Next project: a portable six-axis welding cobot arm, about 500 a year. It's for small fabrication shops that weld short batches and can't find welders. Dealers will sell it, set it up and repair it, so one of their people has to be able to change a dead joint or board on site with hand tools. Payload is 5 kg at the flange, torch included, and reach is 906 mm. I want at least 200°/s on every axis and ±0.05 mm repeatability. With its stand and hand controls it must weigh under 40 kg, so two people can carry it from table to table.

It stands on a steel welding table, with no drilling, and mustn't tip or slide with the arm stretched out. Expect dust and splashes, so IP54. The welder teaches it by hand and should record and edit a seam without leaving the torch end. Somebody will haul on it sideways there with 250 N, and nothing may bend or come loose. If the power fails, the arm stays up. Welding current must never return through our wiring. The stop has to satisfy ISO 10218-1.

What's fixed: tool face to ISO 9409-1-50-4-M6. Some customers have pedestals with four M8 and two 6 mm dowels on a 152 mm circle. The torch is a bought 500 A air-cooled one with a 34 mm round clamping seat and a 20 mm hose. The cabinet is a separate job; it gives you 48 V, 15 A (30 A for 2 s), and a two-channel stop. Aim for €6,000 in parts and labour. We have our own lathes, mills, assembly and test bench, and the usual suppliers for sheet metal, forgings, castings, extrusions, plastics, rubber, springs, electronics, gears, coating and heat treatment.

---

## What the shoulder has to hold

The worst case is the arm stretched out level. With its centre 100 mm beyond the tool face, the payload lies up to 1.034 m from the shoulder and gives 5 × 9.81 × 1.034 = 51 Nm. The links beyond the shoulder come to an estimated 13 kg centred at 0.6 m, another 77 Nm. So J2 holds about 128 Nm before it accelerates anything.

The wrist has far less to do. The payload's centre lies at most 238 mm from J4. That is 12 Nm, or about 14 Nm with the wrist's own weight.

The reach divides into 410 mm of upper arm, 386 mm of forearm and 110 mm of wrist. The forearm steps back 152 mm beside the upper arm, so the elbow can turn 168° one way from straight and 166° the other, except where the wrist would meet the shoulder.

## The main choices

| Taken | Alternative | Why it loses |
|---|---|---|
| Large joints for J1–J3, small ones for J4–J6 | One large joint six times | Gear and motor weigh 2.0 kg against 0.69 kg. Three at the wrist add 32 Nm, so J2 needs 160 Nm of its 140 |
| Strain wave gears, 100:1 | Planetary gears with 3 arcmin of backlash | 0.8 mm of play at 906 mm |
| Three switchable magnets | Dead weight, 200 mm from centre to edge | 128 / (9.81 × 0.2) = 65 kg in all; the limit is 40 |
| Welding hose outside | Hose through the joints | The hollow tubes are 14 and 9 mm inside; the hose is 20 |
| Cast housings | Milled from solid | A 120 × 141 × 134 mm block weighs 6 kg, and there are 1,500 large housings a year. Most of it would become chips |

## One joint layout in two sizes

Each joint has a frameless motor on a hollow shaft, with the gear in front and brake, encoders and boards behind. With the flexspline held, the ratio is 101.

| | J1–J3 | J4–J6 |
|---|---|---|
| Gear, rated / peak | 140 / 200 Nm | 35 / 55 Nm |
| Motor, continuous × 101 × 0.7 | 2.0 Nm gives 141 Nm | 0.5 Nm gives 35 Nm |
| Motor, peak current × 0.085 Nm/A × 101 × 0.7 | 35 A gives 210 Nm | 10 A gives 60 Nm |
| Static need | 128 Nm | about 14 Nm |

At 250°/s the motor turns at 4,208 rpm and generates 43 V between lines, which leaves 5 V of the supply. The crossed-roller bearing in each reducer carries the link. A 20-bit ring on the output reads steps of 0.005 mm at full reach, so the gear's wind-up is measured at the joint.

## Staying up without power

A spring lifts an 8 mm pin into the path of a three-lobed plate on the motor shaft, and a solenoid presses it down to free the joint. A rigid stop at motor speed would shock the gear. The plate is therefore clamped between dry linings and slips at 1.9 Nm (large) or 0.5 Nm (small). Times 101, that is about 190 and 50 Nm before gear friction.

The price is free play. A large joint's rotor can turn about 94° between lobes, which is 0.9° at its output, or 15 mm at full reach. The solenoid's button can be pushed by hand under the cap.

## Links that a dealer can part

Every link connection is a turned spigot inside a bored neck, clocked by a dowel and held by radial countersunk screws under a rubber band. The large neck has sixteen M4 at about 3,500 N each. Part of that closes the fit's play, and friction of 0.15 on the rest carries an estimated 285 Nm, against 200 Nm from the joint and about 290 Nm under the 250 N pull. An O-ring at each spigot's tip keeps water out.

The arm tubes are stiff rather than highly stressed. At 61 mm outside and 53 inside, the forearm sees 200 Nm / 9,585 mm³ = 21 MPa.

## Standing on the welding circuit

The magnets stand on a 184 mm radius. When the arm tips over two of them, the third pulls at 276 mm. At 200 Nm that is 725 N, against a nominal 2,650 N.

Twist is harder. A 200 Nm stop at J1 needs friction of 200 / (0.184 × 8,280 N) = 0.13, which an oily table may not give.

The table carries welding current and the arm is earthed. A 10 mm laminate pad and an insulating bush round each foot bolt part the two. The foot's dowels end in blind holes in the pad.

## The end the welder holds

A cranked bracket carries eight keys, display, joystick, torch clamp and a 22 mm drag handle. A pull of 250 N halfway up the handle puts 13.8 Nm on its foot. Seated tight on its 24 mm hexagon, the M8 stud pulls 1.15 kN, or 38 MPa in its 6.2 mm root. Loose, the root would bend at 590 MPa, so a set screw locks it.

## Pieces

| Pieces | Material | Process |
|---|---|---|
| Joint housings | A356 | Gravity die-cast on a sand core, machined, painted |
| Foot, upper arm, forearm | A356 | Sand-cast on one core, ends machined, painted |
| Deck, side plates | 5052-H32 | Laser-cut, side plates bent, welded, powder coated |
| Output flanges | 7075-T6 | Turned, drilled, tapped |
| Bearing and encoder flanges, tool flange | 6061-T6 | Turned, milled |
| Rotor shafts, brake hubs | 42CrMo4 | Turned; shafts hardened and ground, hubs broached |
| Brake plates, brake pins | C45, 42CrMo4 | Laser-cut, turned; hardened |
| Bracket, torch clamp, handle block | 6061-T6 | Milled, anodised |
| Caps, dust rings | PC-ABS, acetal | Injection moulded |
| Bands | NBR | Compression moulded |
| Insulating pad | Phenolic laminate | Milled from sheet |
| Boards | FR4 | Six layers in the joints |

Castings need cores that can be shaken out and stock on the bored faces. The caps need draft. Motors, gears, bearings, seals, encoders, solenoids, magnets, joystick and torch are bought.

## Leads and supply

A power lead and a bus lead run through the hollow shafts of J1 to J5 as loose cores, so they can twist. J1's are 5.5 and 3 mm in a 14 mm bore; J4's and J5's are 4 and 3 mm in 9 mm. One large joint at peak torque and full speed draws at least 785 W / 0.7 = 1.1 kW of the supply's 1.44 kW, so the controller must plan the axes together. The stop's two channels reach every joint separately, and either one takes away the motor's drive and sets the brake.

## Assembly and service

Each joint is built on its own: stator, rotor with bearings, brake, encoder flange, gear, output flange, boards. The base is welded, then takes magnets, pad and foot. Joints and links plug together from the foot up, with the leads drawn through each neck before it closes. Caps follow, then bracket, torch and hose supports.

To reach a joint's boards, a dealer removes three or four cap screws. To change a joint, he unplugs the leads, rolls back the bands and undoes the radial screws. The wrists' power plugs don't pass the hollow shafts, so their contacts are pushed out first.

## Check against the brief

- **Reach, 906 mm:** met, 410 + 386 + 110.
- **Payload, 5 kg:** not yet shown. J2 needs 128 of 140 Nm on an estimated link weight, which leaves 12 Nm for the welding hose and its supports. All must be weighed; above 140 Nm the links must get lighter, or J2 a larger gear and motor. Bracket and torch use an estimated 2.1 kg of the payload.
- **200°/s:** geared for 225 on J1 and J2 and 250 on the rest. To be tested at full load, with only 5 V in hand.
- **±0.05 mm:** to be tested.
- **Under 40 kg:** an estimated 33.5 kg, which leaves 6.5 kg for the table clamps; to be weighed with them.
- **No tipping:** met by calculation on thick, clean steel. The 250 N pull governs, with the arm leaning: (290 + 250 × 0.21) / 0.276 = 1,240 N of 2,650 N. For thinner or painted tables the magnets' pull must be measured.
- **No sliding:** missed on an oily table, in a hard stop or under the 250 N pull. The frame must get two screw clamps for the table's edge, their grip worked out on oily steel for a stop on J1's brake, up to 270 Nm with gear friction, and for that pull. They add weight and keep the arm near an edge.
- **IP54:** to be tested. The large housings have a port for a leak test.
- **Teaching at the torch:** keys, display and joystick are there; guiding the arm by hand is to be tested.
- **250 N pull:** missed narrowly at J2's neck by calculation; the rest is to be tested. J6 sees 48 Nm, just under its brake's 50. The tool flange's four M4 hold 45 Nm of that by friction, and its dowel must take the rest. In the worst pose J4 sees 75 Nm and J1 275 Nm. At J2 the weight of links and torch adds to that when the arm leans: √(275² + (77 + 20)²), or about 290 Nm. Their gears' peaks of 55 and 200 Nm are limits for repeated torque; in a rare overload, catalogues allow gears of these sizes and ratings about 110 and 370 Nm, which the chosen make must confirm. With gear friction the brakes slip at roughly 50 / 0.7 = 71 Nm and 190 / 0.7 = 270 Nm, so a braked arm may give way a little. The large necks' estimated 285 Nm is less than J2's 290 Nm, so they must get a closer fit or larger screws, and the test must then show that none of them turns. Pulled along the bracket, the handle's block would slip within its screw holes: that is 17.8 Nm, against about 8 Nm from two M4. Two 4 mm dowels between block and clamp saddle can take it alone. They lie 78 mm below the pull and 20 mm apart, so each carries 250 × 78 / 20 = 975 N, or 78 MPa.
- **Stays up without power:** the brakes hold, 190 Nm against 128 Nm at J2, but only after a drop. If lobes lie over the pins when the power goes, it is up to 19 mm from the shoulder, 10 mm from the elbow and 2 mm from J4, and the linings slip further as they catch the falling arm. That slip must be measured, and the buyer asked whether 31 mm plus the slip will do; if not, the joints need a brake without free play.
- **No welding current in the wiring:** insulated on the magnetic stand, and to be tested on each. Missed on a steel pedestal that is joined to the welding circuit, as bolts and dowels touch the foot. That needs an insulated adapter, still to be worked out: it must hold the arm against 275 Nm of twist and, with the arm leaning, 290 + 250 × 0.14 = 325 Nm of tipping, with no metal bridging the insulation.
- **ISO 10218-1 stop:** not yet shown. Its performance level must be worked out from both channels' failure rates, and the stop tested. Guiding by hand also needs an emergency stop and an enabling device at the torch.
- **Tool face, pedestal, torch, cabinet:** met, with 50 and 152 mm bolt circles, a 34 mm clamp, 20 mm hose holders and 48 V. The 30 A suffice only if the controller plans the axes together, and a pedestal in the welding circuit needs the adapter first.
- **Repair with hand tools:** met; cap, board and neck screws need only hex keys, a spanner and a screwdriver.
- **€6,000:** not costed. Castings and two shared joint sizes serve it, but parts and labour must be priced before release.

The joints have no hard stops; software limits protect the leads. The outside hose also limits some moves.

The model that follows doesn't yet have the table clamps, the stronger necks, the torch end's emergency stop and enabling device, or the pedestal's insulated adapter. All but the adapter hold up its release: no arm should go to a dealer until they are in and it has stood the 250 N pull. None should stand on a pedestal in the welding circuit until the adapter is made.

design.py (build123d, millimetres) builds the pieces and their assembly, and ends with product, the parts list, where each made piece names the folder of its shop programs. Its other words: bodies: what moves as one, the first standing still; joins: how the copies of a body hold; joints: a tree, each at 0 in the pose drawn; stops: copies that meet at the end of a range; couples: gears, screws, belts and cables; springs: their two ends; cables: drawn only; order: each copy with the way it comes from, and how far; show: about six seconds of the product at work; stands: false if it is held, hung or bolted down; mounted: what a wall, door or bench holds; yearly: how many are made in a year; spec: the ratings, loads, sizes and flows of such a product; drives: what moves each axis; tools: tool points with their payload. Part 1 of 4:

FILE: design.py
"""Portable six-axis welding cobot: 5 kg, 906 mm, on a magnetic base, with teaching bracket and MIG torch."""
import math
from collections import defaultdict, namedtuple
from types import SimpleNamespace as Sizes

from build123d import *


# ---------------------------------------------------------------- axes and pose
SHOULDER_Z = 210
UPPER_ARM = 410
FOREARM = 386
FOREARM_STEP = 152
FOOT_TURN = -124
LEG_TURN = -89
SHOULDER_LEAN = 23
ELBOW_FOLD = 110
WRIST_1_TURN = -154
WRIST_2_TURN = -78
WRIST_3_TURN = 170.5
ELBOW_RANGE = (-78, 256)  # zero is with the forearm square to the upper arm
RATIO = 101  # 100:1 strain wave gear with its flexspline held

# ---------------------------------------------------------------- screws and fits
# Screws without a lock nut go in with medium threadlocker, which also seals their thread. It would craze PC and ABS, so the screws of the caps
# and of the light ring's flange have a nylon patch instead
PITCH = {2: 0.4, 2.5: 0.45, 3: 0.5, 4: 0.7, 5: 0.8, 6: 1, 8: 1.25, 12: 1.75}
CLEAR = {2: 2.4, 2.5: 2.9, 3: 3.4, 4: 4.5, 5: 5.5, 6: 6.6, 8: 9}
HEAD = {2: 3.8, 2.5: 4.5, 3: 5.5, 4: 7, 5: 8.5, 6: 10, 8: 13}
KEY = {2: 1.5, 2.5: 2, 3: 2.5, 4: 3, 5: 4, 6: 5, 8: 6}
COUNTERBORE = {3: 6, 4: 7.5, 5: 9, 6: 11}
SUNK = 0.3  # a countersunk head lies this far under a round face
COUNTERSINK = {CLEAR[d]: 2 * (d + SUNK) for d in (3, 4)}  # for DIN 7991, by the clearance hole
NUT = {3: (5.5, 2.4), 8: (13, 6.8)}  # across flats, height
WASHER_T = 1.6
SEAL_WASHER = 0.5
FOAM, FOAM_ROOM = 2, 1.35  # closed-cell foam gaskets, as cut and as squeezed
DRILL_POINT = 118
SLIP = 0.02  # off the radius of a pilot
FLAT_PLAY = 0.03  # off each ground flat of a rotor shaft where the wave generator sits; the output encoder reads past it
SPIGOT_PLAY = 0.01  # off the radius of a link's spigot: h6, in a neck that is fine-bored to H7
TIGHT = 0.02  # on the radius of a pressed piece
BEARING_TIGHT = 0.003  # on the radius of a bearing's journal
BEARING_PLAY = 0.005  # on the radius of the seat into which its outer ring slides
SEAL_TIGHT = 0.1  # on the radius of a shaft seal's rubber outside
LEAD = 0.5
EDGE = 0.3

# ---------------------------------------------------------------- link connections: a spigot in a bored neck, radial screws under the band
# z = 0 is the neck's end face; length is the neck's outside, spigot_l what goes into it. The screws pull 3500 N (M4) or 2140 N (M3): part of that closes
# the play, and the rest clamps the neck on the spigot. At the fit's loose end friction of 0.2 then carries 380 Nm in the large necks, 190 in the forearm's,
# 150 in the wrists' and 115 in the tool flange's. Neck, spigot
LARGE_PORT = Sizes(name="Large", r=58, reach=81, length=12.5, neck_r=54, spigot_r=50, spigot_l=11.5, mouth_r=42, screw=4, screw_l=12, screw_z=-6.1, screws=16, dowel=3, dowel_r=45.5)
SMALL_PORT = Sizes(name="Small", r=42, reach=64, length=11, neck_r=39.5, spigot_r=36.5, spigot_l=10, mouth_r=28, screw=3, screw_l=10, screw_z=-5.3, screws=16, dowel=2.5, dowel_r=32.5)
FOREARM_PORT = Sizes(name="Forearm", r=38, reach=64, length=9, neck_r=35.5, spigot_r=32.5, spigot_l=10, mouth_r=25, screw=3, screw_l=10, screw_z=-4.8, screws=20, dowel=2.5, dowel_r=28.5)
for port in (LARGE_PORT, SMALL_PORT, FOREARM_PORT):
    port.floor = -port.spigot_l - 0.5
DOWEL_L, DOWEL_OUT = 8, 3
NECK_SEAL = Sizes(cord=1.5, depth=1.25, length=1.6)  # O-ring in a rebate at the spigot's tip
DUST_RING_W = 2.3
NECK_OVERLAP = 2  # the neck runs this far into the next housing, as a labyrinth
BAND_GAP = 0.3
BAND_STRETCH = 0.02
DUST_RING_PLAY = 0.35

# ---------------------------------------------------------------- joint modules: z toward the cap, x along the branch, origin where they cross
LARGE = Sizes(
    name="Large", port=LARGE_PORT, r=60, crown_z=-5, crown=1200, front=-69, seam=37, blend=17,
    top=83.5, cap_corner=13, cap_wall=2.5, cap_pocket=8, stud_r=50.5, stud_angles=(45, 104, -104, -45),
    wall=4.5, room_r=55, gear=25, gear_r=55, gear_out_r=42.5, gear_cup_r=31, gear_flange=-42, gear_seat=-22, gear_screw_r=51, gear_screw_l=30, out_screw_r=38.5,
    generator=13, web=7, relief=1.5, seal=(25, 32, 4), nose_seal=(22, 28, 4), nose_tip_d=19.5, output_seal=(85, 110, 12),
    bearing=Sizes(name="6805", bore=25, outside=37, width=7, race=28.8), tail_bearing=Sizes(name="6704", bore=20, outside=27, width=4, race=22.4),
    stator_r=42.5, stack=(-8, 15), winding=5, magnet_r=26, rotor_bore_r=16, sleeve=5, deck=24, shaft_bore_r=10, flat=11.4, tube_r=9, tube_wall=2, tube_z=-76,
    clip=Sizes(d=24, t=1.2, groove=1.3, root=22.9), race_clip=Sizes(d=25, t=1.2, groove=1.3, root=23.9), preload=100,  # grooves to DIN 471
    track_r=22, brake_r=30, disc=Sizes(d=36, t=0.5, free=1.4, fitted=0.8), way_x=35, board_angles=(60, 180, -60), grommet_r=15, power_d=5.5, motor_lead_d=2.5,
    # rated and peak are the gear's limits for average and repeated torque; the motor gives both at 70% efficiency
    rated=140, peak=200, motor_nm=2.0, amps=35, grams=Sizes(flexspline=640, spline=560, generator=130, stator=520, magnets=150))
SMALL = Sizes(
    name="Small", port=SMALL_PORT, r=43, crown_z=-3, crown=1200, front=-48, seam=26, blend=14,
    top=70, cap_corner=6, cap_wall=2.5, cap_pocket=6.5, stud_r=34.5, stud_angles=(60, 180, -60),
    # The stock size 17 gear is 80 across, with its screws on 74 and 54
    wall=4, room_r=38.5, gear=17, gear_r=40, gear_out_r=30, gear_cup_r=21.5, gear_flange=-26, gear_seat=-12, gear_screw_r=37, gear_screw_l=20, out_screw_r=27,
    generator=9, web=5, relief=1, seal=(17, 23, 3), nose_seal=(15, 21, 3), nose_tip_d=13, output_seal=(60, 80, 8),
    bearing=Sizes(name="6803", bore=17, outside=26, width=5, race=19.9), tail_bearing=Sizes(name="6702", bore=15, outside=21, width=4, race=17.2),
    stator_r=30, stack=(-1, 10), winding=3, magnet_r=18, rotor_bore_r=11, sleeve=4, deck=16, shaft_bore_r=6.5, flat=7.5, tube_r=6, tube_wall=1.5, tube_z=-52,
    clip=Sizes(d=16, t=1, groove=1.1, root=15.2), race_clip=Sizes(d=17, t=1, groove=1.1, root=16.2), preload=60,  # grooves to DIN 471
    track_r=16, brake_r=23.5, disc=Sizes(d=26, t=0.35, free=0.95, fitted=0.55), way_x=24.5, board_angles=(46, 163, -75), grommet_r=9.5, power_d=4, motor_lead_d=3,
    rated=35, peak=55, motor_nm=0.5, amps=10, grams=Sizes(flexspline=220, spline=200, generator=50, stator=170, magnets=45))
MOTOR_KT = 0.085  # Nm for each ampere of phase amplitude, in both sizes: 43 V between lines at 250 degrees a second
SEAM_SLANT = 25
GASKET_RIM = (0.5, 3.6)  # its edges, inward from the barrel
CAP_DOME = 1
CAP_SEAT = 1.8
CAP_SOCKET = Sizes(d=5.8, depth=2)  # under each screw, it locates the cap on its post
# A brass sleeve in each seat takes the screw's 500 N (0.3 Nm) to the post; the plastic bears only the gasket's push, 2 MPa under the sleeve's flange.
# It is pressed in hot, so that the plastic closes round its knurl and seals
LIMITER = Sizes(bore=3.2, d=4.2, flange=5.5, t=0.5)
DRAFT = 1.5
VENT = Sizes(x=64, z=57.5, seat=5.5, screw=2.5)  # the screw that closes a large housing's leak test port
COLLAR = 5
PILOT = 1.5
O_RING = 2
GEAR_SCREWS = 12
GEAR_SEAL = Sizes(cord=1.5, depth=1.15, w=2.1)  # O-ring between circular spline and output flange, inside the screws
NOSE_CONE = Sizes(length=2.5, past=2, room=0.8, play=0.25)  # it opens the nose seal's lip: how far past the seal it ends, and its gaps to flange and tube
# The rear bearing holds the rotor both ways against the gear's thrust, 160 N at most: its outer ring stands proud of its seat by the nip and is clamped
# with 900 N, its inner ring lies between a shoulder and a circlip. The front bearing floats on a wave washer
RETAINER = Sizes(t=1, nip=0.15, rim=2.5, screw=2, screws=4)
WAVE_WASHER = Sizes(free=1.5, fitted=0.6)
CLIP_COLLAR = 2  # in front of the wave generator's circlip
TUBE = Sizes(lip=1.5, skim=0.15, flat=0.3, flat_w=6)  # the lip on which it stands, what is turned off the drawn tube for its two seats, and the set screw's flat
FLANGE_SCREW_ANGLES = (32, 115, -115, -32)
WAY_W = 20  # cable way through both flanges
BRAKE_ANGLE = 90
BRAKE_LIFT = 2.5
BRAKE_LOBES = 3  # at 250 degrees a second a gap takes 3.4 ms or more to pass
LOBE_W = 6
READER_ANGLE = -90
READER_SCREW_ANGLE = 26
READER_HOLE = 7  # lets both read heads' plugs through
BOARD = 1.6
BOARD_HOLE = 3.2
PEG = Sizes(d=3, back=4.7)  # of a Micro-Fit socket, behind its mouth
STUD = 8
CAP_POST = 25
STACK_SCREW_L = 30
STUD_AF = 4.75
GROMMET_LIP = 0.7
BUS_D = 3
SIGNAL_D = 1.5
FINE_D = 1.2
# Heights above the motor's deck, the same in both sizes
REAR = Sizes(pilot=-3, race=3, register=3, flange=5, reader=7, shoulder=6, track=7.8, rim=8.6, sleeve=9.5, plate=10, plate_top=12, shim=13.3, shaft_end=16.8,
             web=17.2, top=22, out_track=24.8, hub_flange=26.5, hub_top=32)
LINING = 0.5
PIN = Sizes(r=4, play=0.03, head=10.5, stem_r=1.25, bore=6, bore_depth=5.5, floor=-1, sleeve_low=-1.8, sleeve_r=5.5, collar_r=6.5, floor_gap=0.4, vent=2)
SPRING = Sizes(wire=0.4, outer=5.5, coils=8, free=15)  # 1.7 N with the pin up, 2.3 N with it down, which a hot solenoid still overcomes
SOLENOID = Sizes(r=6.5, length=22, nose=10, pitch=0.75, plunger_r=2.5, collar=1, button=2)

for j in (LARGE, SMALL):
    j.neck_z = j.front + NECK_OVERLAP
    j.pitch = j.port.reach - j.neck_z
    j.gear_face = j.neck_z + COLLAR
    j.floor = j.gear_seat + 2.5 * j.port.screw + 5
    j.flange_r = j.room_r - 0.5
    j.shaft_r = j.bearing.bore / 2
    j.seat_r = j.shaft_r - 0.5
    j.seal_z = j.gear_seat + j.seal[2]
    j.washer_z = j.seal_z + 1
    j.race_z = j.washer_z + WAVE_WASHER.fitted
    j.race_shoulder_r = j.bearing.outside / 2 - 1.5
    j.lip_r = j.seal[1] / 2 - 1
    j.hub_r = j.bearing.outside / 2 + 3
    j.retainer_r = j.hub_r + RETAINER.rim
    j.rear_race_z = REAR.race - j.bearing.width
    j.flange_low = j.rear_race_z + RETAINER.nip
    j.pilot_z = max(REAR.pilot, j.flange_low)
    j.relief_r = (j.gear_cup_r - 3, j.gear_out_r + 0.5)
    j.gear_seal_r = j.gear_cup_r + 0.5
    j.generator_z = j.gear_face + PILOT + 1.5
    j.nose_seal_z = j.gear_face + PILOT - j.nose_seal[2]
    j.nose_room_z = j.nose_seal_z - NOSE_CONE.past - NOSE_CONE.room
    j.tube_seat_r = j.tube_r - TUBE.skim
    j.clip_z = REAR.shim + j.disc.fitted
    j.tail_race_z = REAR.top - j.tail_bearing.width
    j.out_track_bore_r = j.tail_bearing.bore / 2 + 1
    j.track_bore_r = j.track_r - 4
    j.reader_r = j.track_r + 7
    j.power_z = j.deck + REAR.top + STUD
    j.control_z = j.power_z + BOARD + STUD
    j.cap_seat_z = j.deck + REAR.top + CAP_POST

# ---------------------------------------------------------------- foot and magnetic base
FOOT_Z = 70
# Magnets and frame stand at the workpiece's potential. The black laminate pad, and a bush round each of the foot's bolts, keep welding current out of the arm's earth core
PAD_T = 10
PAD_AF = 212
PAD_CORNER = 5
BUSH = Sizes(bore=8.4, d=11, length=18, flange=20, t=2, play=0.4)  # pressed into the deck from below, they locate the pad
DECK_Z = FOOT_Z - PAD_T
DECK_T = 10
FOOT = Sizes(r=90, rim=26, waist_r=64, waist_z=44, wall=7, bolt_r=76, seat=13, pocket=16, dowel=6, dowel_l=16,
             pad_x=78, pad_w=85, pad_h=47, blend=4,
             floor=5, hatch_r=58, seal_r=61, seal_depth=1.6)
# The supply socket dips toward the table: the magnet lever beside it then swings 25 clear of a straight M23 plug and 16 over its 13 mm lead
INLET = Sizes(x=74, z=30, dip=15, seat=40, thread=20, length=12, wall=18)
EARTH = Sizes(x=-49, z=8, boss_w=14, boss_top=19, screw=4, lead_d=2.5)  # the foot's earth point
LUG = Sizes(t=0.6, length=12, barrel=5)  # crimped ring lugs
FOOT_H = SHOULDER_Z - FOOT_Z + LARGE.neck_z
RATING_PLATE = Sizes(w=74, h=34, t=1, z=27, screw_y=33, screw_z=12.5)
SIDE = Sizes(t=5, low=15, knee=148, end=217, bend=30, bend_r=6.5, slot=(130, 22), slot_z=39, corner=3)
# The frame is welded in a jig, its side plates flush with the deck's edges and a gauge block in each fork; the forks are drilled after that, and masked inside
# for coating. The magnets hold on one flat plate while their screws are tightened, which draws each wing in by its play with about 100 N
FORK = Sizes(play=0.25, hole=7)
MAGNET = Sizes(r=184, w=62, length=88, top=65, cover=12, screw_x=26, screw_z=25, cover_screw=(27, 22), lever_z=100, lever_l=114, lever_turn=-95,
               cover_pin_x=36, cover_pin=6, spindle_r=6.5, sleeve_r=9.5, sleeve_z=69.5, cross_pin=5, cross_pin_z=76, grip=40, flutes=14)

# ---------------------------------------------------------------- links
ARM_L = UPPER_ARM - 2 * LARGE_PORT.reach
ARM_SHAPE = ((0, 57.5), (20, 51.5), (50, 47), (85, 44.7), (ARM_L / 2, 44))  # along, radius; the other half is its mirror image
ARM_WALL = 4.5
ARM_BORE_R = 34.5
ARM_TAPER = 16  # from that bore out to the wall
FOREARM_R = 30.5
FOREARM_WALL = 4
FOREARM_HEEL = 1  # the core stands this much further off the bend's heel, where the sections lie slanted to the skin
FOREARM_BORE_R = 19.5
# Sections of the forearm: inner edge (x, z), outer edge (x, z), half width
FOREARM_ROWS = (((58, -79.5), (-58, -79.5), 58), ((58.5, -88), (-57, -101), 57.5), ((61, -98), (-49, -133), 55.5), ((67, -107), (-27, -165), 51),
                ((77, -114), (12, -185), 44), ((93, -118.5), (60, -187), 37), ((116, -120.7), (106, -184), 32.3), ((150, -121.5), (150, -182.5), FOREARM_R),
                *(((x, r - FOREARM_STEP), (x, -r - FOREARM_STEP), r) for x, r in ((170, FOREARM_R), (195, FOREARM_R), (230, FOREARM_R), (265, FOREARM_R), (290, 30.8), (307, 32.5), (316, 35), (322, FOREARM_PORT.r))))

# ---------------------------------------------------------------- tool flange, in the frame of J6; face to ISO 9409-1-50-4-M6
FLANGE = Sizes(r=42, light_top=-64, light_low=-72, light_r=38.5, shoulder=-104, face=-111, spigot_r=31.5, recess_r=15.75, recess=6, bolt_r=25, dowel=6,
               button_z=-83, button_angles=(135, -135), socket_z=-84,
               room_r=20.5, room_floor=-98, post_r=29.5, slot=20, board_z=-71.3, board_r=37.5, way_r=6, neck_bore_r=19, board_hole_r=5.5, key_angle=14, gasket=1, gasket_room=0.8)

# ---------------------------------------------------------------- teaching bracket and torch
BRACKET = Sizes(w=52, boss=30, slope=53, length=158, depth=32, nose_slope=18, nose=23, nose_t=28, throat_r=30, knee_r=25,
                pocket=27, pocket_w=44, pocket_ends=(11, 145), way_w=12, way_end=27, way_z=-128, ledge=1.8, gasket=1, gasket_room=0.8)
PANEL_T = 1.5
PANEL_MARGIN = 1
PANEL_SCREWS = [(x, y) for x in (6.5, 150) for y in (-20.5, 20.5)]
KEYS = [(97 + 17 * k, y) for k in range(3) for y in (-14.5, 14.5)] + [(105.5 + 17 * k, 0) for k in range(2)]
KEY_D = 10
KEY_L = 14
STICK = Sizes(x=31, flange=37, flange_t=6, body=26, screw=14.5, knob=39, top=62, button=11)
DISPLAY = Sizes(x=68, window=24, stud=(8, 18), frame=30, stud_d=4.2, stud_af=4.8, stud_l=8, board=(34, 42))
CLAMP = Sizes(back=31, front=30, split=0.6, bore=34, chamfer=(14, 11), screw_y=20.6, front_holes=9, side_holes=(-7, -25),
              screw_z=-10, side_z=-16,  # each 3 off the middle so that the holes don't cross
              tail=17, tail_w=(16, 26), tail_t=13, tail_r=2.6, tail_screw=-40)
RELEASE = Sizes(play=0.05, land=4, relief=0.35, lead=0.3, mouth=0.7)  # the dovetail's pocket fits only on its land, behind two lead-ins
TORCH_KEY = Sizes(d=4, length=10, out=3.5, play=0.04)  # the dowel that clocks the torch
BLOCK = Sizes(length=51, w=30, grip_y=-63, web=21)
BLOCK_DOWEL = Sizes(d=4, length=10, out=4, x=(-6, -26), z=-23, play=0.04)  # they keep a pull along the bracket from turning the block on its screws
HANDLE = Sizes(d=22, length=110, hex_af=24, hex_h=8, thread=8, thread_l=12)
TORCH = Sizes(knee=-161, bend=34, bend_r=80, neck_d=17, nut_end=-62, grip_top=(-10, 141), pad=(58, 126), pad_depth=0.7)

# ---------------------------------------------------------------- hose supports
HOSE_D = 20
ARM_CLAMP = Sizes(r=44, at=140, turn=-10, holder=161)
FOREARM_CLAMP = Sizes(r=FOREARM_R, at=165, turn=-5, holder=151)
STRAP = Sizes(w=20, t=1.5, rubber=3, rubber_w=24, ear=17, gap=6, boss=15, bead=16)
HOLDER = Sizes(r=11, w=20, t=1.5, wing=12, gap=7, edge_gap=1, boss=10)
EAR_COLLAR = 4
TIE = Sizes(w=4.8, t=1.3, head=6)


# ================================================================ sketch and hole helpers
Drilling = namedtuple("Drilling", "at along d depth kind")  # kind: through, countersunk through, blind, flat, tap, tap through, ream, ream through
UP, DOWN = (0, 0, 1), (0, 0, -1)


def polar(r, angle, *z):
    return (r * math.cos(math.radians(angle)), r * math.sin(math.radians(angle)), *z)


def around(count, first=0):
    return [first + 360 * k / count for k in range(count)]


def point(frame, *xyz):
    return tuple(round(v, 3) for v in (frame * Pos(*xyz)).position)


def heading(frame, *xyz):
    return tuple(round(v, 5) for v in ((frame * Pos(*xyz)).position - frame.position).normalized())


def broken(points):
    """The corners of an outline; a point with a third value is chamfered by that much."""
    corners = []
    for before, here, after in zip([points[-1], *points], points, [*points[1:], points[0]]):
        if len(here) == 2:
            corners.append(tuple(here))
            continue
        for other in (before, after):
            share = here[2] / math.dist(here[:2], other[:2])
            corners.append(tuple(a + (b - a) * share for a, b in zip(here[:2], other[:2])))
    return corners


def section(points):
    """The half section (r, z) of a round piece."""
    return Face(Wire.make_polygon([(r, 0, z) for r, z in broken(points)]))


def rounded(points):
    """A flat outline; a point with a third value is rounded by that radius."""
    face = Face(Wire.make_polygon([p[:2] for p in points]))
    for x, y, *radius in points:
        if radius:
            face = face.fillet_2d(radius[0], [face.vertices().sort_by_distance((x, y, 0))[0]])
    return face if face.normal_at().Z > 0 else -face


def ring(r0, r1, z0, z1):
    return [(r0, z0), (r1, z0), (r1, z1), (r0, z1)]


def turned(profile):
    with BuildPart() as piece:
        revolve(section(profile), axis=Axis.Z)
    return piece.part


def pitch_of(hole):
    return {(8, "fine"): 0.75, (SOLENOID.nose, "fine"): SOLENOID.pitch, (12, "fine"): 1, (20, "fine"): 1.5}.get((hole.d, hole.kind.split()[-1])) or PITCH[hole.d]


def drilled_depth(hole):
    """How deep the drill's full diameter goes."""
    return hole.depth + {"tap": 3 * PITCH.get(hole.d, 0), "ream": 1}.get(hole.kind, 0)


def cutters(holes):
    """What the holes take away: threads at their major diameter, blind holes down to the drill's point."""
    solids = []
    for hole in holes:
        core = hole.d - {"tap": PITCH.get(hole.d), "ream": 0.2}.get(hole.kind, 0)
        steps = [(0, -0.3), (hole.d / 2, -0.3), (hole.d / 2, hole.depth)]
        if hole.kind == "countersunk through":
            mouth = COUNTERSINK[hole.d] / 2
            steps[1:2] = [(mouth + 0.3, -0.3), (hole.d / 2, mouth - hole.d / 2)]
        if hole.kind in ("tap", "ream"):
            steps += [(core / 2, hole.depth), (core / 2, drilled_depth(hole))]
        tip = core / 2 / math.tan(math.radians(DRILL_POINT / 2)) * (hole.kind in ("tap", "ream", "blind"))
        solids.append(Plane(hole.at, z_dir=hole.along) * Solid.revolve(section([*steps, (0, drilled_depth(hole) + tip)]), 360, Axis.Z))
    return solids


def moved(frame, holes):
    return [h._replace(at=point(frame, *h.at), along=heading(frame, *h.along)) for h in holes]


def spotted(holes):
    """Tapped holes with their spot-drilled mouths."""
    return [k for h in holes for k in (h._replace(d=h.d + 1, depth=0.4, kind="blind"), h)]


def screw_seat(at, along, size, sunk, depth):
    """A counterbore with its clearance hole."""
    return [Drilling(at, along, COUNTERBORE[size], sunk, "flat"), Drilling(at, along, CLEAR[size], depth, "through")]


# ================================================================ link connections
def port_angles(port):
    return around(port.screws, 180 / port.screws)


def neck_profile(port, z=0):
    """Neck and bore, from the shoulder outside round to the bore's floor."""
    return [(port.neck_r, z - port.length), (port.neck_r, z, LEAD), (port.spigot_r, z, LEAD), (port.spigot_r, z + port.floor)]


def neck_holes(port):
    wall = port.neck_r - port.spigot_r + 0.5
    return [Drilling((0, port.dowel_r, port.floor), DOWN, port.dowel, DOWEL_L + 0.5, "ream"),
            *(Drilling(polar(port.neck_r, a, port.screw_z), polar(-1, a, 0), CLEAR[port.screw], wall, "countersunk through") for a in port_angles(port))]


def spigot_holes(port):
    """Radial threads and the dowel's hole; all are blind, so that none passes the O-ring by."""
    grip = port.screw_l - (port.neck_r - SUNK - port.spigot_r)
    dowel = Drilling((0, port.dowel_r, -port.spigot_l), UP, port.dowel + 0.1, DOWEL_OUT + 0.3, "blind")
    return [dowel, *(Drilling(polar(port.spigot_r, a, port.screw_z), polar(-1, a, 0), port.screw, math.ceil(grip + 1.2), "tap") for a in port_angles(port))]


def spigot_profile(port, bore_r):
    end, nose_r, r = -port.spigot_l, port.spigot_r - NECK_SEAL.depth, port.spigot_r - SPIGOT_PLAY
    return [(bore_r, end, LEAD), (nose_r, end, EDGE), (nose_r, end + NECK_SEAL.length), (r, end + NECK_SEAL.length, EDGE), (r, 0)]


def branch(port):
    """The port at the end of a housing's branch."""
    return Pos(port.reach, 0, 0) * Rot(0, 90, 0)


def dust_ring_profile(port):
    z, bore = -port.length, port.neck_r + DUST_RING_PLAY
    return [(bore, z, EDGE), (port.r, z, EDGE), (port.r, z + DUST_RING_W, EDGE), (bore, z + DUST_RING_W)]


def band_profile(port, start, end):
    bore = round(port.neck_r * (1 - BAND_STRETCH) - 0.05, 1)
    return [(bore, start), (port.r, start, 0.4), (port.r, end, 0.4), (bore, end)]


JOINT_BANDS = {j.name: band_profile(j.port, DUST_RING_W - j.port.length, -NECK_OVERLAP - BAND_GAP) for j in (LARGE, SMALL)}
ARM_BAND = band_profile(LARGE_PORT, DUST_RING_W - LARGE_PORT.length, 0)
FOREARM_BAND = band_profile(FOREARM_PORT, -FOREARM_PORT.length, 0)


# ================================================================ housings and caps
def barrel_r(j, z):
    return j.r - (z - j.crown_z) ** 2 / (2 * j.crown)


def seam_plane(j, lift=0):
    return Plane(Pos(0, 0, j.seam) * Rot(0, -SEAM_SLANT, 0) * Pos(0, 0, lift))


def barrel_section(j, z0, z1, inset=0):
    side = [(barrel_r(j, z) - inset, z) for z in (z0, (z0 + z1) / 2, z1)]
    with BuildSketch(Plane.XZ, mode=Mode.PRIVATE) as sketch:
        with BuildLine():
            ThreePointArc(*side)
            Polyline(side[-1], (0, z1), (0, z0), side[0])
        make_face()
    return sketch.sketch


def branch_blend(j, port):
    """The branch with the wide blend by which it flows into the barrel."""
    shoulder, sunk, rails = port.reach - port.length, 0.35, []
    for angle in around(48, -90):
        y, z = polar(port.r, angle)
        r = barrel_r(j, z) - sunk
        meet = Vector(math.sqrt(r * r - y * y), y, z)
        outward, normal = Vector(0, y, z).normalized(), Vector(meet.X, y, 0).normalized()
        away = (outward - normal * outward.dot(normal)).normalized()
        room = (j.seam + j.r * math.tan(math.radians(SEAM_SLANT)) - 1.2 if z > 0 else -j.front - 1.5) - port.r
        spread = min(j.blend, room + (j.blend - room) * min(1, 2.2 * (y / port.r) ** 2))
        end = meet + away * spread
        flat = Vector(end.X, end.Y, 0).normalized() * (barrel_r(j, end.Z) - sunk)
        start = Vector(shoulder, y, z)
        rails.append((start, meet + (start - meet) * 0.3, meet, Vector(flat.X, flat.Y, end.Z)))
    loop = lambda points: Wire([Edge.make_spline(points, periodic=True, parameters=list(range(len(points) + 1)))])
    loops = [loop([a * (1 - t) ** 3 + b * (3 * t * (1 - t) ** 2) + c * (3 * t * t * (1 - t)) + d * t ** 3 for a, b, c, d in rails]) for t in (0, 0.15, 0.3, 0.45, 0.6, 0.8, 1)]
    buried = loop([Vector(-j.r / 2, d.Y / 2, d.Z / 2) for *_, d in rails])
    faces = [Face(loops[0]), *Shell.make_loft(loops).faces(), *Shell.make_loft([loops[-1], buried], ruled=True).faces(), Face(buried)]
    return Solid(Shell(faces)).fix()


def housing_skin(j, port, stock=0):
    """Barrel and branch up to the cap's seam, with stock on the end faces."""
    with BuildPart() as skin:
        revolve(barrel_section(j, j.front - stock, j.top), axis=Axis.Z)
        add(branch_blend(j, port))
        split(bisect_by=seam_plane(j, stock), keep=Keep.BOTTOM)
    return skin.part


def housing_room(j, port, stock=0):
    """The cored hollow of the branch and the pockets round the motor's sleeve."""
    inner_r, mouth_r, sleeve_r = port.r - j.wall, port.mouth_r, j.stator_r + j.sleeve
    flange_back = port.floor - 0.5 - j.wall
    floor, top = j.floor, j.deck + stock + 1
    with BuildPart(mode=Mode.PRIVATE) as kept:
        revolve(section([(0, j.front), (j.gear_r + j.wall, j.front), (j.gear_r + j.wall, floor, 2), (sleeve_r, floor, 1), (sleeve_r, top), (0, top)]), axis=Axis.Z)
        with BuildSketch(Plane.XY.offset(floor - 3)):
            for angle in FLANGE_SCREW_ANGLES:
                length = j.stud_r - j.stator_r + (0 if abs(angle) < 90 else 10)
                with Locations(Rot(0, 0, angle) * Pos(j.stator_r + length / 2, 0)):
                    SlotCenterToCenter(length, 7.6)
        extrude(amount=top + 3 - floor)
    with BuildPart() as room:
        add(branch(port) * turned([(0, -port.reach + 12), (mouth_r, -port.reach + 12), (inner_r, -port.reach + 34), (inner_r, flange_back, 3), (mouth_r, flange_back), (mouth_r, 0), (0, 0)]))
        if j.room_r - sleeve_r > 5:
            revolve(section([(0, floor - 1), (j.room_r - 2, floor - 1), (j.room_r - 2, top), (0, top)]), axis=Axis.Z)
        add(kept.part, mode=Mode.SUBTRACT)
    return room.part


def housing_bore(j):
    """The machined inside from the front face to the seam."""
    seat_r, hub_z, web_z = j.bearing.outside / 2 + BEARING_PLAY, j.race_z + j.bearing.width, j.gear_seat + j.web
    front = [(j.gear_r + 0.6, j.front), (j.gear_r, j.front + 1.5), (j.gear_r, j.gear_seat), (j.seal[1] / 2, j.gear_seat, LEAD), (j.seal[1] / 2, j.seal_z), (j.lip_r, j.seal_z)]
    rear = [(j.lip_r, j.washer_z), (seat_r, j.washer_z), (seat_r, hub_z, LEAD), (j.hub_r, hub_z), (j.hub_r + 1, web_z),
            (j.stator_r - 1.5, web_z), (j.stator_r - 1.5, j.stack[0]), (j.stator_r, j.stack[0]), (j.stator_r, j.deck, EDGE), (j.room_r, j.deck), (j.room_r, j.top)]
    return [(0, j.front), *front, *rear, (0, j.top)]


GEAR_ANGLES = around(GEAR_SCREWS, 180 / GEAR_SCREWS)


def housing_holes(j, port):
    size = j.port.screw
    return dict(front=[Drilling(polar(j.gear_screw_r, a, j.gear_seat), UP, size, j.gear_screw_l + j.gear_flange - j.gear_seat + 1, "tap") for a in GEAR_ANGLES],
                rear=[Drilling(polar(j.stud_r, a, j.deck), DOWN, 3, STACK_SCREW_L - REAR.top + 1.5, "tap") for a in FLANGE_SCREW_ANGLES],
                neck=moved(branch(port), neck_holes(port)),
                vent=[Drilling((VENT.x, 0, VENT.z + 5), DOWN, VENT.seat, 5, "flat"), Drilling((VENT.x, 0, VENT.z), DOWN, VENT.screw, 8, "tap through")] if j is LARGE else [])


def housing(j, port):
    with BuildPart() as piece:
        add(housing_skin(j, port))
        add(branch(port) * turned([(0, -port.length - 1), (port.neck_r, -port.length - 1), (port.neck_r, 0, LEAD), (0, 0)]))
        add(housing_room(j, port), mode=Mode.SUBTRACT)
        revolve(section(housing_bore(j)), axis=Axis.Z, mode=Mode.SUBTRACT)
        revolve(section(ring(*j.relief_r, j.gear_seat, j.gear_seat + j.relief)), axis=Axis.Z, mode=Mode.SUBTRACT)  # room for the flexspline's diaphragm to swing
        add(branch(port) * turned([(0, 0), (port.spigot_r + LEAD, 0), (port.spigot_r, -LEAD), (port.spigot_r, port.floor), (0, port.floor)]), mode=Mode.SUBTRACT)
        for holes in housing_holes(j, port).values():
            if holes:
                add(cutters(holes), mode=Mode.SUBTRACT)
    return piece.part


def make_large_housing():
    return housing(LARGE, LARGE_PORT)


def make_small_housing():
    return housing(SMALL, SMALL_PORT)


def make_wrist_1_housing():
    return housing(SMALL, FOREARM_PORT)


def cap_body(j, inset=0):
    """The cap's outside, or with an inset the room in it, before the seam cuts it."""
    low, edge_z = j.crown_z + 3, j.top - CAP_DOME - inset
    side = [(barrel_r(j, z) - inset, z) for z in (low, (low + edge_z) / 2, edge_z)]
    with BuildPart(mode=Mode.PRIVATE) as body:
        with BuildSketch(Plane.XZ) as sketch:
            with BuildLine():
                ThreePointArc(*side)
                TangentArc((0, j.top - inset), side[-1], tangent=(1, 0))
                Polyline((0, j.top - inset), (0, low), side[0])
            make_face()
            fillet(sketch.vertices().sort_by_distance((*side[-1], 0))[0], j.cap_corner - inset)
        revolve(axis=Axis.Z)
    return body.part


def cap_pockets(j):
    """Round in the large cap; in the small one, notches that open to its side."""
    seat = j.cap_seat_z + CAP_SEAT
    with BuildPart(mode=Mode.PRIVATE) as pocket:
        with BuildSketch(Plane.XY.offset(seat)):
            Circle(j.cap_pocket / 2)
            if j is SMALL:
                Rectangle(2 * j.cap_pocket, j.cap_pocket, align=(Align.MIN, Align.CENTER))
        extrude(amount=15, taper=-DRAFT)
        revolve(section(ring(0, LIMITER.d / 2, j.cap_seat_z, seat)), axis=Axis.Z)
    return [Rot(0, 0, a) * Pos(j.stud_r, 0, 0) * pocket.part for a in j.stud_angles]


def cap_room(j):
    """The inside, less a boss under each screw pocket that runs into the wall; each boss has a socket for its post."""
    low, socket_r = j.cap_seat_z - CAP_SOCKET.depth, CAP_SOCKET.d / 2
    with BuildPart(mode=Mode.PRIVATE) as room:
        add(cap_body(j, j.cap_wall))
        for angle in j.stud_angles:
            with BuildSketch(Plane.XY.offset(low)):
                with Locations(Rot(0, 0, angle) * Pos(j.stud_r + 5, 0)):
                    SlotCenterToCenter(10, j.cap_pocket + 2 * CAP_SEAT - 0.6)
            extrude(amount=17, taper=-DRAFT, mode=Mode.SUBTRACT)
            add(Pos(polar(j.stud_r, angle)) * turned([(0, low), (socket_r + LEAD, low), (socket_r + 0.04, low + LEAD), (socket_r, j.cap_seat_z), (0, j.cap_seat_z)]))
    return room.part


def cap(j):
    with BuildPart() as piece:
        add(cap_body(j))
        add(cap_room(j), mode=Mode.SUBTRACT)
        add(cap_pockets(j), mode=Mode.SUBTRACT)
        split(bisect_by=seam_plane(j, FOAM_ROOM), keep=Keep.TOP)
    return piece.part


def make_large_cap():
    return cap(LARGE)


def make_small_cap():
    return cap(SMALL)


def gasket_outline(j, inset):
    """The seam's oval, in its own plane."""
    points = []
    for angle in around(36):
        r = j.r
        for _ in range(4):
            r = barrel_r(j, j.seam + polar(r, angle)[0] * math.tan(math.radians(SEAM_SLANT))) - inset
        x, y = polar(r, angle)
        points.append((x / math.cos(math.radians(SEAM_SLANT)), y))
    return Face(Wire([Edge.make_spline(points, periodic=True)]))


def gasket(j):
    with BuildPart() as piece:
        with BuildSketch():
            add(gasket_outline(j, GASKET_RIM[0]))
            add(gasket_outline(j, GASKET_RIM[1]), mode=Mode.SUBTRACT)
        extrude(amount=FOAM)
    return piece.part


def make_large_gasket():
    return gasket(LARGE)


def make_small_gasket():
    return gasket(SMALL)


def make_large_band():
    return turned(JOINT_BANDS["Large"])


def make_small_band():
    return turned(JOINT_BANDS["Small"])


def make_upper_arm_band():
    return turned(ARM_BAND)


def make_forearm_band():
    return turned(FOREARM_BAND)


def make_large_dust_ring():
    return turned(dust_ring_profile(LARGE_PORT))


def make_small_dust_ring():
    return turned(dust_ring_profile(SMALL_PORT))


# ================================================================ inside of a joint
def output_flange_profile(j):
    """The tube stands on a lip in its middle; above that are the room for the rotor's nose and the seat of the seal that runs on it."""
    port, z, collar_r, top = j.port, j.neck_z, j.gear_r - 0.3, j.gear_face + PILOT
    dish_r, dish_z, pilot_r, way_r = j.out_screw_r - port.screw - 3, j.tube_z - TUBE.lip, j.gear_cup_r - SLIP, j.tube_r - j.tube_wall
    seal_r, room_r, room_z = j.nose_seal[1] / 2, j.nose_seal[0] / 2 + 1, j.nose_room_z
    return [(way_r, dish_z, 1), (dish_r, dish_z), *((r, z + dz, *c) for r, dz, *c in spigot_profile(port, dish_r)), (collar_r, z, EDGE), (collar_r, j.gear_face, EDGE),
            (pilot_r, j.gear_face), (pilot_r, top, EDGE), (seal_r, top, LEAD), (seal_r, j.nose_seal_z), (room_r, j.nose_seal_z), (room_r, room_z),
            (j.tube_seat_r + SLIP, room_z, LEAD), (j.tube_seat_r + SLIP, j.tube_z), (way_r, j.tube_z)]


def out_screw_angles(j):
    return around(j.port.screws)


def out_screw_z(j):
    return j.gear_face - 2.25 * j.port.screw


def output_flange_holes(j):
    end = j.neck_z - j.port.spigot_l
    dowel, *radial = moved(Pos(0, 0, j.neck_z), spigot_holes(j.port))
    return dict(axial=[dowel, *(h for a in out_screw_angles(j) for h in screw_seat(polar(j.out_screw_r, a, end), UP, j.port.screw, out_screw_z(j) - end, j.gear_face - end))], radial=radial)


def output_flange(j):
    with BuildPart() as piece:
        revolve(section(output_flange_profile(j)), axis=Axis.Z)
        revolve(section(ring(j.gear_seal_r, j.gear_seal_r + GEAR_SEAL.w, j.gear_face - GEAR_SEAL.depth, j.gear_face)), axis=Axis.Z, mode=Mode.SUBTRACT)
        for holes in output_flange_holes(j).values():
            add(cutters(holes), mode=Mode.SUBTRACT)
    return piece.part


def make_large_output_flange():
    return output_flange(LARGE)


def make_small_output_flange():
    return output_flange(SMALL)


def tube_shoulders(j):
    """Where the turned seats for the output flange and the encoder hub end."""
    return j.nose_room_z + LEAD, j.deck + j.tail_race_z - LEAD


def output_tube_profile(j):
    bore, seat, top, (flange_z, hub_z) = j.tube_r - j.tube_wall, j.tube_seat_r, j.deck + REAR.hub_top, tube_shoulders(j)
    return [(bore, j.tube_z, 0.4), (seat, j.tube_z, 0.4), (seat, flange_z), (j.tube_r, flange_z + LEAD), (j.tube_r, hub_z - LEAD), (seat, hub_z), (seat, top, 0.4), (bore, top, 0.4)]


def set_screw_z(j):
    return j.deck + (REAR.hub_flange + REAR.hub_top) / 2


def output_tube(j):
    with BuildPart() as piece:
        revolve(section(output_tube_profile(j)), axis=Axis.Z)
        with Locations((-j.tube_seat_r, 0, set_screw_z(j))):
            Box(2 * TUBE.flat, j.tube_r, TUBE.flat_w, mode=Mode.SUBTRACT)
    return piece.part


def make_large_output_tube():
    return output_tube(LARGE)


def make_small_output_tube():
    return output_tube(SMALL)


def clip_grooves(j):
    """From and to of the grooves in front of the wave generator, behind the rear bearing and behind the brake."""
    front, race, rear = j.generator_z + CLIP_COLLAR, j.deck + REAR.race + j.race_clip.t, j.deck + j.clip_z + j.clip.t
    return (front, front + j.clip.groove), (race - j.race_clip.groove, race), (rear - j.clip.groove, rear)

def shaft_rounds(j):
    """Radius, from and to of the ground faces: the tracks of both seals, the wave generator's seat between them, and both journals."""
    journal, step = j.shaft_r + BEARING_TIGHT, j.race_z - 0.5
    return [(j.nose_seal[0] / 2 - 0.01, j.nose_seal_z - NOSE_CONE.past, j.generator_z), (j.seat_r - 0.01, *shaft_flats(j)[0][1:]), (j.shaft_r - 0.015, j.generator_z + j.generator, step),
            (journal, step, j.race_z + j.bearing.width), (journal, j.deck + j.rear_race_z, j.deck + REAR.shoulder)]


def rotor_shaft_profile(j, stock=0):
    """With stock on the ground faces, it is the shaft as turned."""
    (nose, tip, root), (gear_seat, _, _), (track, start, step), (journal, _, front_race), (_, rear_race, shoulder) = ((r + stock, a, b) for r, a, b in shaft_rounds(j))
    to_journal = [(journal, start, EDGE)] if stock else [(track, start, EDGE), (track, step), (journal, step)]
    race_r, seat, drum, end = j.bearing.race / 2 - 0.3, j.seat_r - 0.01, j.rotor_bore_r - SLIP, j.deck + REAR.shaft_end
    front_groove, race_groove, rear_groove = ([(r, a), (clip.root / 2, a), (clip.root / 2, b), (r, b)]
                                              for r, clip, (a, b) in zip((gear_seat, journal, seat), (j.clip, j.race_clip, j.clip), clip_grooves(j)))
    nose_bore, tip_r = j.tube_r + NOSE_CONE.play, j.nose_tip_d / 2
    cone_end = tip + NOSE_CONE.length * (nose - tip_r) / (nose - stock - tip_r)
    drill_point = (j.shaft_bore_r - nose_bore) / math.tan(math.radians(DRILL_POINT / 2))
    return [(nose_bore, tip), (tip_r, tip), (nose, cone_end), (nose, root), (gear_seat, root, 0.15 + stock), *front_groove, (gear_seat, start), *to_journal,
            (journal, front_race), (race_r, front_race), (race_r, j.stack[0] - 1), (drum + 1.3, j.stack[0] - 1), (drum + 1.3, j.stack[0]), (drum, j.stack[0]), (drum, j.stack[1], EDGE),
            (race_r, j.stack[1]), (race_r, rear_race), (journal, rear_race), *race_groove, (journal, shoulder, 0.1 + stock), (seat, shoulder),
            *rear_groove, (seat, end, 0.2), (j.shaft_bore_r, end, EDGE), (j.shaft_bore_r, start), (nose_bore, start - drill_point)]


def shaft_flats(j):
    """Half width, from and to of the two pairs of ground flats: for the wave generator, and for brake hub and shim."""
    return (j.flat - FLAT_PLAY, j.generator_z, j.generator_z + j.generator), (j.flat, j.deck + REAR.shoulder, j.deck + REAR.shaft_end)


def rotor_shaft(j):
    with BuildPart() as piece:
        revolve(section(rotor_shaft_profile(j)), axis=Axis.Z)
        for half, start, end in shaft_flats(j):
            with Locations(*((0, side * (half + 1), (start + end) / 2) for side in (1, -1))):
                Box(2 * j.seat_r, 2, end - start, mode=Mode.SUBTRACT)
    return piece.part


def make_large_rotor_shaft():
    return rotor_shaft(LARGE)


def make_small_rotor_shaft():
    return rotor_shaft(SMALL)


def flatted_bore(j, play):
    with BuildSketch(mode=Mode.PRIVATE) as bore:
        Circle(j.seat_r + play)
        Rectangle(4 * j.seat_r, 2 * (j.flat + play), mode=Mode.INTERSECT)
    return bore.sketch


def cable_way(j):
    return rounded([(j.way_x, -WAY_W / 2, 3.5), (j.flange_r + 12, -WAY_W / 2), (j.flange_r + 12, WAY_W / 2), (j.way_x, WAY_W / 2, 3.5)])


def reader_screws(j):
    return [polar(j.track_r + 4, READER_ANGLE + side * READER_SCREW_ANGLE) for side in (1, -1)]


def reader_hole(j):
    return polar(j.reader_r + READER_HOLE / 2, READER_ANGLE)


def cup_r(j):
    """Inside of the encoder flange."""
    return j.stud_r - 4


def bearing_flange_profile(j):
    """z = 0 on the motor's deck."""
    seat_r, low, pilot_r = j.bearing.outside / 2 + BEARING_PLAY, j.flange_low, j.stator_r - SLIP
    hub = [(j.retainer_r, low, EDGE), (j.retainer_r, j.pilot_z)] if low < j.pilot_z else []
    return [(seat_r, low, EDGE), *hub, (pilot_r, j.pilot_z, EDGE), (pilot_r, 0), (j.flange_r, 0, EDGE), (j.flange_r, REAR.register, EDGE),
            (cup_r(j) - SLIP, REAR.register), (cup_r(j) - SLIP, REAR.flange, EDGE), (j.race_shoulder_r, REAR.flange), (j.race_shoulder_r, REAR.race), (seat_r, REAR.race)]


def retainer_screws(j):
    return [polar(j.hub_r, a) for a in around(RETAINER.screws, 180 / RETAINER.screws)]


def bearing_flange_holes(j):
    return [*(Drilling(polar(j.stud_r, a, REAR.register), DOWN, CLEAR[3], REAR.register, "through") for a in FLANGE_SCREW_ANGLES),
            *(Drilling((*p, REAR.flange), DOWN, 2, REAR.flange - j.pilot_z, "tap through") for p in reader_screws(j)),
            *(Drilling((*p, REAR.flange), DOWN, RETAINER.screw, REAR.flange - j.flange_low, "tap through") for p in retainer_screws(j)),
            Drilling(polar(j.brake_r, BRAKE_ANGLE, REAR.flange), DOWN, 2 * PIN.sleeve_r, REAR.flange - j.pilot_z, "ream through")]


def bearing_flange(j):
    with BuildPart() as piece:
        revolve(section(bearing_flange_profile(j)), axis=Axis.Z)
        extrude(cable_way(j), amount=REAR.top, both=True, mode=Mode.SUBTRACT)
        add(cutters(bearing_flange_holes(j)), mode=Mode.SUBTRACT)
    return piece.part


def make_large_bearing_flange():
    return bearing_flange(LARGE)


def make_small_bearing_flange():
    return bearing_flange(SMALL)


def bearing_retainer(j):
    with BuildPart() as piece:
        with BuildSketch():
            Circle(j.retainer_r)
            Circle(j.race_shoulder_r, mode=Mode.SUBTRACT)
            with Locations(*retainer_screws(j)):
                Circle(CLEAR[RETAINER.screw] / 2, mode=Mode.SUBTRACT)
        extrude(amount=RETAINER.t)
    return piece.part


def make_large_bearing_retainer():
    return bearing_retainer(LARGE)


def make_small_bearing_retainer():
    return bearing_retainer(SMALL)


def encoder_flange_profile(j):
    low, seat_r, lip_r = REAR.register, j.tail_bearing.outside / 2 + BEARING_PLAY, j.tail_bearing.outside / 2 - 1
    return [(cup_r(j), low, EDGE), (j.flange_r, low, EDGE), (j.flange_r, REAR.top, EDGE), (seat_r, REAR.top, EDGE), (seat_r, j.tail_race_z), (lip_r, j.tail_race_z),
            (lip_r, REAR.web), (cup_r(j), REAR.web)]


def encoder_flange_holes(j):
    web = REAR.top - REAR.web
    return [*(Drilling(polar(j.stud_r, a, REAR.top), DOWN, CLEAR[3], REAR.top - REAR.register, "through") for a in FLANGE_SCREW_ANGLES),
            *(Drilling(polar(j.stud_r, a, REAR.top), DOWN, 3, 7, "tap") for a in j.stud_angles + j.board_angles),
            *(Drilling((*p, REAR.top), DOWN, 2, web, "tap through") for p in reader_screws(j)),
            Drilling((*reader_hole(j), REAR.top), DOWN, READER_HOLE, web, "through"),
            Drilling(polar(j.brake_r, BRAKE_ANGLE, REAR.top), DOWN, SOLENOID.nose, web, "tap through fine")]


def encoder_flange(j):
    with BuildPart() as piece:
        revolve(section(encoder_flange_profile(j)), axis=Axis.Z)
        extrude(cable_way(j), amount=REAR.top, mode=Mode.SUBTRACT)
        add(cutters(encoder_flange_holes(j)), mode=Mode.SUBTRACT)
    return piece.part


def make_large_encoder_flange():
    return encoder_flange(LARGE)


def make_small_encoder_flange():
    return encoder_flange(SMALL)


def encoder_hub_profile(j):
    """Its shoulder stands on the tail bearing, and so sets the output ring's reading gap."""
    bore, journal, seat, rim = j.tube_seat_r + SLIP, j.tail_bearing.bore / 2 + BEARING_TIGHT, j.out_track_bore_r - 0.01, j.tube_r + 5
    return [(bore, j.tail_race_z, EDGE), (journal, j.tail_race_z, EDGE), (journal, REAR.top), (seat, REAR.top, EDGE), (seat, REAR.hub_flange), (rim, REAR.hub_flange),
            (rim, REAR.hub_top, EDGE), (bore, REAR.hub_top)]


def encoder_hub_holes(j):
    return [Drilling((-j.tube_r - 5, 0, set_screw_z(j) - j.deck), (1, 0, 0), 3, 5.3 + TUBE.skim, "tap through")]


def encoder_hub(j):
    with BuildPart() as piece:
        revolve(section(encoder_hub_profile(j)), axis=Axis.Z)
        add(cutters(encoder_hub_holes(j)), mode=Mode.SUBTRACT)
    return piece.part


def make_large_encoder_hub():
    return encoder_hub(LARGE)


def make_small_encoder_hub():
    return encoder_hub(SMALL)


def brake_hub_profile(j):
    """The brake's lower friction face; the motor's encoder ring sits under its rim and carries no load."""
    bore_r, boss_r, seat_r, top = j.flat - 0.1, j.shaft_r + 1, j.track_bore_r - 0.01, REAR.plate - LINING
    return [(bore_r, REAR.shoulder, j.seat_r + 0.15 - bore_r), (boss_r, REAR.shoulder), (boss_r, REAR.track), (seat_r, REAR.track, EDGE), (seat_r, REAR.rim), (j.track_r, REAR.rim), (j.track_r, top, 0.2), (bore_r, top)]


def brake_hub(j):
    with BuildPart() as piece:
        revolve(section(brake_hub_profile(j)), axis=Axis.Z)
        extrude(flatted_bore(j, SLIP), amount=REAR.plate, mode=Mode.SUBTRACT)
    return piece.part


def make_large_brake_hub():
    return brake_hub(LARGE)


def make_small_brake_hub():
    return brake_hub(SMALL)


def brake_plate(j):
    """Round-bored and lined on both sides, so that it slips between hub and shim when the pin stops it at speed.
    Disc springs of 175 and 66 N and dry linings of friction 0.35 make that 1.9 Nm in the large joint and 0.5 Nm in the small: just under the gears' peak."""
    root, tip = j.brake_r - PIN.r - 1.5, j.brake_r - PIN.stem_r - 0.6
    with BuildPart() as piece:
        with BuildSketch():
            Circle(root)
            with PolarLocations(tip / 2, BRAKE_LOBES):
                Rectangle(tip, LOBE_W)
            Circle(tip, mode=Mode.INTERSECT)
            Circle(j.seat_r + 0.15, mode=Mode.SUBTRACT)
        extrude(amount=REAR.plate_top - REAR.plate)
    return piece.part


def make_large_brake_plate():
    return brake_plate(LARGE)


def make_small_brake_plate():
    return brake_plate(SMALL)


def brake_shim(j):
    with BuildPart() as piece:
        with BuildSketch():
            Circle(j.disc.d / 2 + 0.5)
            add(flatted_bore(j, 0.1), mode=Mode.SUBTRACT)
        extrude(amount=REAR.shim - REAR.plate_top - LINING)
    return piece.part


def make_large_brake_shim():
    return brake_shim(LARGE)


def make_small_brake_shim():
    return brake_shim(SMALL)


BRAKE_SLEEVE = [(PIN.vent / 2, PIN.sleeve_low), (PIN.sleeve_r + TIGHT, PIN.sleeve_low, LEAD), (PIN.sleeve_r + TIGHT, REAR.flange), (PIN.collar_r, REAR.flange), (PIN.collar_r, REAR.sleeve, EDGE),
                (PIN.r, REAR.sleeve, EDGE), (PIN.r, PIN.floor), (PIN.vent / 2, PIN.floor)]
PIN_L = REAR.web - SOLENOID.collar - PIN.floor - BRAKE_LIFT
SPRING_FITTED = BRAKE_LIFT + PIN.bore_depth


def make_brake_sleeve():
    """The vent in its floor lets air follow the pin."""
    return turned(BRAKE_SLEEVE)


def brake_pin_profile(stock=0):
    """Solid where the plate's lobes strike it; with stock it is the pin as turned."""
    r = PIN.r - PIN.play + stock
    return [(PIN.bore / 2, PIN.floor_gap), (r, PIN.floor_gap, EDGE + stock), (r, PIN.head, 0.1 + stock), (PIN.stem_r, PIN.head), (PIN.stem_r, PIN_L, EDGE), (0, PIN_L), (0, PIN.bore_depth), (PIN.bore / 2, PIN.bore_depth)]


def make_brake_pin():
    return turned(brake_pin_profile())


def make_brake_spring():
    """The coils are drawn as the tube that holds them"""
    return turned(ring(SPRING.outer / 2 - SPRING.wire, SPRING.outer / 2, 0, SPRING_FITTED))


def board_outline(j, middle_r, notch_x, notch_y, screw_angles):
    """Notched for the leads on the branch's side and for the cap's posts."""
    with BuildSketch(mode=Mode.PRIVATE) as outline:
        Circle(j.flange_r - 0.5)
        Circle(middle_r, mode=Mode.SUBTRACT)
        add(rounded([(notch_x, -notch_y, 2), (j.flange_r + 5, -notch_y), (j.flange_r + 5, notch_y), (notch_x, notch_y, 2)]), mode=Mode.SUBTRACT)
        with Locations(*(Rot(0, 0, a) * Pos(j.stud_r + 5, 0) for a in j.stud_angles)):
            SlotCenterToCenter(10, STUD_AF + 1.85, mode=Mode.SUBTRACT)
        with Locations(polar(j.brake_r, BRAKE_ANGLE)):
            Circle(SOLENOID.r + 0.75, mode=Mode.SUBTRACT)
        with Locations(reader_hole(j)):
            Circle(READER_HOLE / 2, mode=Mode.SUBTRACT)
        with Locations(*(polar(j.stud_r, a) for a in screw_angles)):
            Circle(BOARD_HOLE / 2, mode=Mode.SUBTRACT)
    return outline.sketch


def power_board_outline(j):
    return board_outline(j, j.tube_r + 6, j.way_x - 2.5 * (j is SMALL), 6, j.board_angles)


def control_board_outline(j):
    return board_outline(j, j.grommet_r, j.way_x + 3.5, 2 * j.power_d + 1.5, j.board_angles[::2])


def earth_hole(j):
    """The control board's plated screw hole, which bonds the joint to the earth core."""
    return polar(j.stud_r, j.board_angles[1])


def board(outline, screw_holes=(), pegged=()):
    """screw_holes: those of its terminals. pegged: mouth and heading of the sockets that have a peg."""
    with BuildPart() as piece:
        extrude(outline, amount=BOARD)
        for at, d in (*((at, BOARD_HOLE) for at in screw_holes), *((onward(*mouth, PEG.back), PEG.d) for mouth in pegged)):
            with Locations(at):
                Hole(d / 2)
    return piece.part


def make_large_power_board():
    return board(power_board_outline(LARGE), motor_terminals(LARGE))


def make_small_power_board():
    return board(power_board_outline(SMALL), pegged=motor_mouths(SMALL))


def make_large_control_board():
    return board(control_board_outline(LARGE), [earth_hole(LARGE)], [shaft_mouth(LARGE, WRIST_LEAD)])


def make_small_control_board():
    return board(control_board_outline(SMALL), [earth_hole(SMALL)], [mouth(SMALL, power_lead(SMALL)) for mouth in (shaft_mouth, branch_mouth)])


# ================================================================ links
def arm_section(inset=0):
    """Half section of the upper arm's outside, or of its inside wall."""
    side = [*ARM_SHAPE, *((ARM_L - z, r) for z, r in ARM_SHAPE[-2::-1])]
    with BuildSketch(mode=Mode.PRIVATE) as sketch:
        with BuildLine():
            Spline(*((r - inset, z) for z, r in side))
            Polyline((side[-1][1] - inset, ARM_L), (0, ARM_L), (0, 0), (side[0][1] - inset, 0))
        make_face()
    return sketch.sketch


ARM_ENDS = (Location(), Pos(0, 0, ARM_L) * Rot(180, 0, 0))


def upper_arm_skin():
    with BuildPart() as skin:
        revolve(Plane.XZ * arm_section(), axis=Axis.Z)
    return skin.part


def upper_arm_room():
    with BuildPart() as room:
        with BuildSketch(Plane.XZ) as hollow:
            add(arm_section(ARM_WALL))
            Polygon((0, 0), (ARM_BORE_R, 0), (LARGE.r, ARM_TAPER), (LARGE.r, ARM_L - ARM_TAPER), (ARM_BORE_R, ARM_L), (0, ARM_L), align=None, mode=Mode.INTERSECT)
            fillet(hollow.vertices().sort_by(Axis.X)[-2:], 4)
        revolve(axis=Axis.Z)
        revolve(section(ring(0, ARM_BORE_R, -LARGE_PORT.length, ARM_L + LARGE_PORT.length)), axis=Axis.Z)
    return room.part


def upper_arm_holes():
    return [h for end in ARM_ENDS for h in moved(end, spigot_holes(LARGE_PORT))]


def make_upper_arm():
    with BuildPart() as piece:
        add(upper_arm_skin())
        for end in ARM_ENDS:
            add(end * turned([*spigot_profile(LARGE_PORT, 0)[1:], (0, 0), (0, -LARGE_PORT.spigot_l)]))
        add(upper_arm_room(), mode=Mode.SUBTRACT)
        add(cutters(upper_arm_holes()), mode=Mode.SUBTRACT)
    return piece.part


ELBOW_PORT = Pos(0, 0, LARGE.neck_z)
WRIST_PORT = Pos(FOREARM - FOREARM_PORT.reach, 0, -FOREARM_STEP) * Rot(0, -90, 0)


def forearm_loft(rows, inset=0):
    """Lofted through oval sections that fan round the bend."""
    ovals = []
    for inner, outer, half in rows:
        a, b = Vector(inner[0], 0, inner[1]), Vector(outer[0], 0, outer[1])
        plane = Plane((a + b) / 2, x_dir=a - b, z_dir=(a - b).cross(Vector(0, 1, 0)))
        rim = [(((a - b).length / 2 - inset) * c, (half - inset) * s) for c, s in (polar(1, t) for t in around(32))]
        ovals.append(plane * Wire([Edge.make_spline([*rim, rim[0]], parameters=list(range(len(rim) + 1)))]))
    return Solid.make_loft(ovals)
